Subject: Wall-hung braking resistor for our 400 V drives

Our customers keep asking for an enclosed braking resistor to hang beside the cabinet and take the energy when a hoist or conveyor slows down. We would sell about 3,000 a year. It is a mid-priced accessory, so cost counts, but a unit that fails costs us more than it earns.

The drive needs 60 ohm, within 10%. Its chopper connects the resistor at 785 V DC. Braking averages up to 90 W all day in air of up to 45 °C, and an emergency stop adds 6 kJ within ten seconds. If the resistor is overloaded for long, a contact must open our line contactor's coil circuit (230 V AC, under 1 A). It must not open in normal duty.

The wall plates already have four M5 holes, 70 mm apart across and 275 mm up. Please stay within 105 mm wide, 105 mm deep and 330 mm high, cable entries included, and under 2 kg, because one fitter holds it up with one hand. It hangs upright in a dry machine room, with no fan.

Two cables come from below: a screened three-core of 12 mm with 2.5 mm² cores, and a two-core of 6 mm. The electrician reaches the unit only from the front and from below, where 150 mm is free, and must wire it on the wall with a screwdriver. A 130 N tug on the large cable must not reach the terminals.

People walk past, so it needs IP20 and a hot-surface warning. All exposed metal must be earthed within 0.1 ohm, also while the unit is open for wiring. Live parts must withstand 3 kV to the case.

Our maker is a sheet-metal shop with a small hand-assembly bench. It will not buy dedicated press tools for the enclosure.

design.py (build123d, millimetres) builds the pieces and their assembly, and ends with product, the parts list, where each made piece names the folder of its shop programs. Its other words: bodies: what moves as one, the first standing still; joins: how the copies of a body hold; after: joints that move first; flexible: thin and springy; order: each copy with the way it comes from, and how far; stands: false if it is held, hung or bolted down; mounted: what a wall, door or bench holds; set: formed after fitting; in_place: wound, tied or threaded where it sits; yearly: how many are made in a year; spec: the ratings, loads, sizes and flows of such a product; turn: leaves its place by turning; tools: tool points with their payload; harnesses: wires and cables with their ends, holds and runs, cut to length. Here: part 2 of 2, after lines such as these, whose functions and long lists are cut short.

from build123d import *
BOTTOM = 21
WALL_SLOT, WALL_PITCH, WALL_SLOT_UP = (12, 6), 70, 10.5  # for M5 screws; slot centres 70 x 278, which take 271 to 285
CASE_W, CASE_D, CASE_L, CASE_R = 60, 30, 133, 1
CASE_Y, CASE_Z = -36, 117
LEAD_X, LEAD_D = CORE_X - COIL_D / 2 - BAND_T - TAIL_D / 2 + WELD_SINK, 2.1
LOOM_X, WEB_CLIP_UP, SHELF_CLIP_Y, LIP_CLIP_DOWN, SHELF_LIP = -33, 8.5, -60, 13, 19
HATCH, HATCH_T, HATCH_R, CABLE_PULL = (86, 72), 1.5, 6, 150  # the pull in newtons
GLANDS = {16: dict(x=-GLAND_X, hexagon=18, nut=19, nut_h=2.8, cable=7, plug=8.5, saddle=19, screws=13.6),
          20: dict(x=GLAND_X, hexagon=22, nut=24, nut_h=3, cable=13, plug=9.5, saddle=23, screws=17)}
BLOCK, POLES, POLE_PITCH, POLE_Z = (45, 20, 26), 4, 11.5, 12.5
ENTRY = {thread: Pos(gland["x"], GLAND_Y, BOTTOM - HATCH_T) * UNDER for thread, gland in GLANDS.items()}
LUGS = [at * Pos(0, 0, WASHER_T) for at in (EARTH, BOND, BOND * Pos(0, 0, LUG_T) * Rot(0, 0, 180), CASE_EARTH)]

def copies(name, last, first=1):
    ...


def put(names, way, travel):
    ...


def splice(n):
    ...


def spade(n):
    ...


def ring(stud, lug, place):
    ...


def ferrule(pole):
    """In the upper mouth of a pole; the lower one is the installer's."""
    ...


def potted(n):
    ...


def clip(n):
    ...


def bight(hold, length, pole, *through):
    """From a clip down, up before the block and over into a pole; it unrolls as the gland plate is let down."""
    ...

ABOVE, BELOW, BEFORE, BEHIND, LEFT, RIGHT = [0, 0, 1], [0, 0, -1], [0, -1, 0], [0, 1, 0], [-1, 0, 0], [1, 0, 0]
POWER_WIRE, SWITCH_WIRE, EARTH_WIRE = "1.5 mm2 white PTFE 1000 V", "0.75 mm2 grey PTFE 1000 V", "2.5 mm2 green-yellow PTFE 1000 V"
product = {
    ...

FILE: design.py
    # The unit is sold without cables: the installer brings PA, PB and PE through the M20 gland, T1 and T2 through the M16
    "harnesses": [
        # 785 V DC, 13 A in a pulse. Spliced on before potting; the ferrules go on after oven and grommet
        {"name": "Element leads", "after": "@insert",
         "ends": {"coil 1": splice(1), "coil 2": splice(2), **{pole: {**ferrule(pole), "fitted_in_place": True} for pole in ("PA", "PB")}},
         "holds": {"seal 1": potted(1), "seal 2": potted(2), "lip clip": clip(3)},
         "runs": [{"via": ["coil 1", 5, "seal 1", 79, [-LEAD_X, CASE_Y, 108], [-1, -53, 105], [12, -80.5, 98.5], "lip clip"], "dressed": True},
                  {"via": ["coil 2", 5, "seal 2", 76, [LEAD_X, CASE_Y, 111], [14, -50, 107.5], [17.5, -78, 102], "lip clip"], "dressed": True},
                  bight("lip clip", 105, "PA", [11, -68, 54], [3, -47, 71]),
                  bight("lip clip", 105, "PB", [15, -68, 52], [12, -47, 71])],
         "wires": [["PA", "coil 1.1", "PA.1", POWER_WIRE, 1.3], ["PB", "coil 2.1", "PB.1", POWER_WIRE, 1.3]]},
        # 250 V AC at most; down the left side, apart from the element leads, and in glass sleeving behind the hot housing
        {"name": "Switch and housing earth", "after": "Element nut-1",
         "ends": {"tab 1": spade(1), "tab 2": spade(2), "T1": ferrule("T1"), "T2": ferrule("T2"),
                  "housing": ring("Housing earth screw-1", "Housing earth lug-1", LUGS[3]),
                  "guard": {**ring("Earth stud-2", "Earth lug-3", LUGS[2]), "after": "Earth lug-3"}},
         "holds": {"web clip": clip(1), "shelf clip": clip(2)},
         "runs": [{"via": ["tab 1", 75, [-35, -9, 157], [-35, -13, 127], "web clip"], "cover": "grey glass sleeve"},
                  {"via": ["tab 2", 122, [35, -8, 157], [24, -8, 147], [-15, -8, 138], [-31, -13, 122], "web clip"], "cover": "grey glass sleeve"},
                  ["housing", 32, [-16, -17, 114], [-24, -16, 115], [-31, -17, 112], "web clip"],
                  ["web clip", 56, [LOOM_X, -28, 85], "shelf clip"],
                  bight("shelf clip", 105, "T1", [-32, -78, 77], [-29, -62, 63], [-26, -45, 75]),
                  bight("shelf clip", 105, "T2", [-30, -78, 77], [-22, -62, 63], [-16, -45, 75]),
                  ["shelf clip", 88, [-35, -82, 75], [-33, -82, 42], "guard"]],
         "wires": [["T1", "tab 1.1", "T1.1", SWITCH_WIRE, 1], ["T2", "tab 2.1", "T2.1", SWITCH_WIRE, 1], ["PE", "housing.1", "guard.1", EARTH_WIRE]]},
        # Keeps the guard earthed while the gland plate hangs open
        {"name": "Gland plate earth", "after": "Earth lug-2",
         "ends": {"PE": ring("Earth stud-1", "Earth lug-1", LUGS[0]), "guard": ring("Earth stud-2", "Earth lug-2", LUGS[1])},
         "runs": [["PE", 120, [25, -28, 86], [28, -60, 69], [27, -79, 39], "guard"]],
         "wires": [["PE", "PE.1", "guard.1", EARTH_WIRE]]},
    ],
    "order": [
        *[{"group": f"wound core {n}", "steps": [
            {"put": [f"Core-{n}"]},
            {"put": [f"Resistance coil-{n}"], "in_place": "wound"},
            put(f"Terminal band-{n}", BELOW, 15),
            put(f"Terminal band-{n + 2}", ABOVE, 15),
            put(f"Terminal tail-{n}", side, 10),
            put(f"Lead splice-{n}", BELOW, 10)]} for n, side in ((1, RIGHT), (2, LEFT))],
        {"group": "insert", "steps": [
            {"put": ["Core seat-1"]},
            *[put(f"@wound core {n}", ABOVE, 15) for n in (1, 2)],
            put("Series link-1", BEFORE, 10),
            put("Core seat-2", ABOVE, 10),
            put("Mica liner-1", ABOVE, CASE_L)]},
        {"put": ["Element housing-1"]},
        put(copies("Cross pin", 2), BEHIND, 30),
        put("@insert", ABOVE, CASE_L),
        {"put": ["Sand filler-1"], "in_place": "poured"},
        put(["Foot bracket-1", "Hanger-1"], BEHIND, 20),
        put(copies("Element washer", 2) + ["Housing earth washer-1"], BEHIND, 5),
        put("Housing earth lug-1", BEHIND, 5),  # lugs and receptacles come crimped on their leads
        put(copies("Element screw", 2) + copies("Shoulder screw", 2) + ["Housing earth screw-1"], BEHIND, 12),
        *[{"put": [poured], "in_place": "poured"} for poured in ("Upper potting-1", "Lower potting-1")],
        put(["Thermostat cap-1", "Thermostat body-1", *copies("Thermostat tab", 2)], BEHIND, 10),
        put(copies("Thermostat washer", 2), BEHIND, 15),
        put(copies("Thermostat screw", 2), BEHIND, 20),
        *[put(f"{part}-{n}", side, 20) for n, side in ((1, LEFT), (2, RIGHT)) for part in ("Receptacle", "Receptacle sleeve")],
        {"group": "support", "steps": [{"put": ["Support-1"]}, put("Grommet-1", ABOVE, 10)]},
        put("@support", BELOW, 20),  # the element leads are threaded through its grommet
        put("Element screw-3", BEHIND, 10),
        put("Element washer-3", BEFORE, 10),
        put("Element nut-1", BEFORE, 10),
        # each clip is closed round its leads, then riveted
        *[step for n, side, head in ((1, BEHIND, BEHIND), (2, BELOW, BELOW), (3, BEHIND, BEFORE))
          for step in (put([f"Clip band-{n}", f"Clip cushion-{n}"], side, 10), put(f"Clip rivet-{n}", head, 10))],
        put("Top plate-1", ABOVE, 20),
        put(copies("Blind rivet", 2), ABOVE, 10),
        {"group": "gland plate", "steps": [{"put": ["Gland plate-1"]}, put(copies("Block nut", 2) + ["Earth clamp nut-1", "Earth stud-1"], BEHIND, 20)]},
        {"group": "bottom", "steps": [
            {"put": ["Bottom plate-1"]},
            put(copies("Plate nut", 4), ABOVE, 15),
            put("Earth stud-2", BELOW, 20),
            {**put("@gland plate", BELOW, 70), "turn": {"at": [33, -25, BOTTOM], "axis": ABOVE, "angle": 45}},
            put(copies("Plate screw", 4), BELOW, 12),
            *[put([f"M{d} gland {part}-1" for part in ("body", "follower", "saddle")], BELOW, 10) for d in GLANDS],
            *[{"put": [f"M{d} lock nut-1"], "path": [[0, 0, 16], [0, -80, 0]]} for d in GLANDS],
            *[put(part, BEFORE, 20) for part in ("Toothed washer-1", "Earth lug-1", "Earth nut-1", "Earth clamp-1", "Earth washer-1",
                                                 "Earth spring washer-1", "Earth clamp screw-1")],
            *[put(part, ABOVE, 20) for part in ("Toothed washer-2", "Earth lug-2")],
            put(["Terminal block-1", *copies("Terminal", POLES)], BEFORE, 20),
            put(copies("Block screw", 2), BEFORE, 35)]},
        put("@bottom", BELOW, 20),  # held 45 mm short while the four ferrules are clamped, with the bay open all round
        *[put(part, ABOVE, 20) for part in ("Earth lug-3", "Earth nut-2")],  # only now does the housing's earth lead reach its stud
        put("Back panel-1", BEHIND, 20),  # a jig holds the sheets until they are riveted
        put("Cover-1", BEFORE, 100),
        put(copies("Blind rivet", 6, 3), BEFORE, 10),
        put(copies("Side rivet", 3), LEFT, 10),
        put(copies("Side rivet", 6, 4), RIGHT, 10),
        put(["Rating label-1", "Warning label-1"], BEFORE, 5),
    ],
    "stands": False,
    "mounted": ["Top plate-1", "Bottom plate-1"],
    "spec": {
        "size": [95, 95, 297], "grams": 1750, "ip": 20, "cooling": "AN",  # 295 without the glands
        "volts": 785, "amps": 13, "ohms": 60, "watts": 100, "watts_lost": 100,  # DC; volts and amps in a pulse, watts as the mean
        "hot": {"Resistance coil-1": 430, "Resistance coil-2": 430, "Element housing-1": 250},  # as the switch opens, at about 130 W
        "loads": [{"on": "M20 gland body-1", "newtons": CABLE_PULL, "way": BELOW}],
        "mates": [*[["Gland plate-1", f"gland hole M{d}", list(ENTRY[d].position), BELOW] for d in GLANDS],
                  *[[plate, f"wall slots at {WALL_PITCH}"] for plate in ("Top plate-1", "Bottom plate-1")]],
        # only the gland plate is let down, for wiring
        "swap": {"pull": BELOW, "grip": "Gland plate-1", "release": "four screws", "live": False, "tools": True},
    },
}
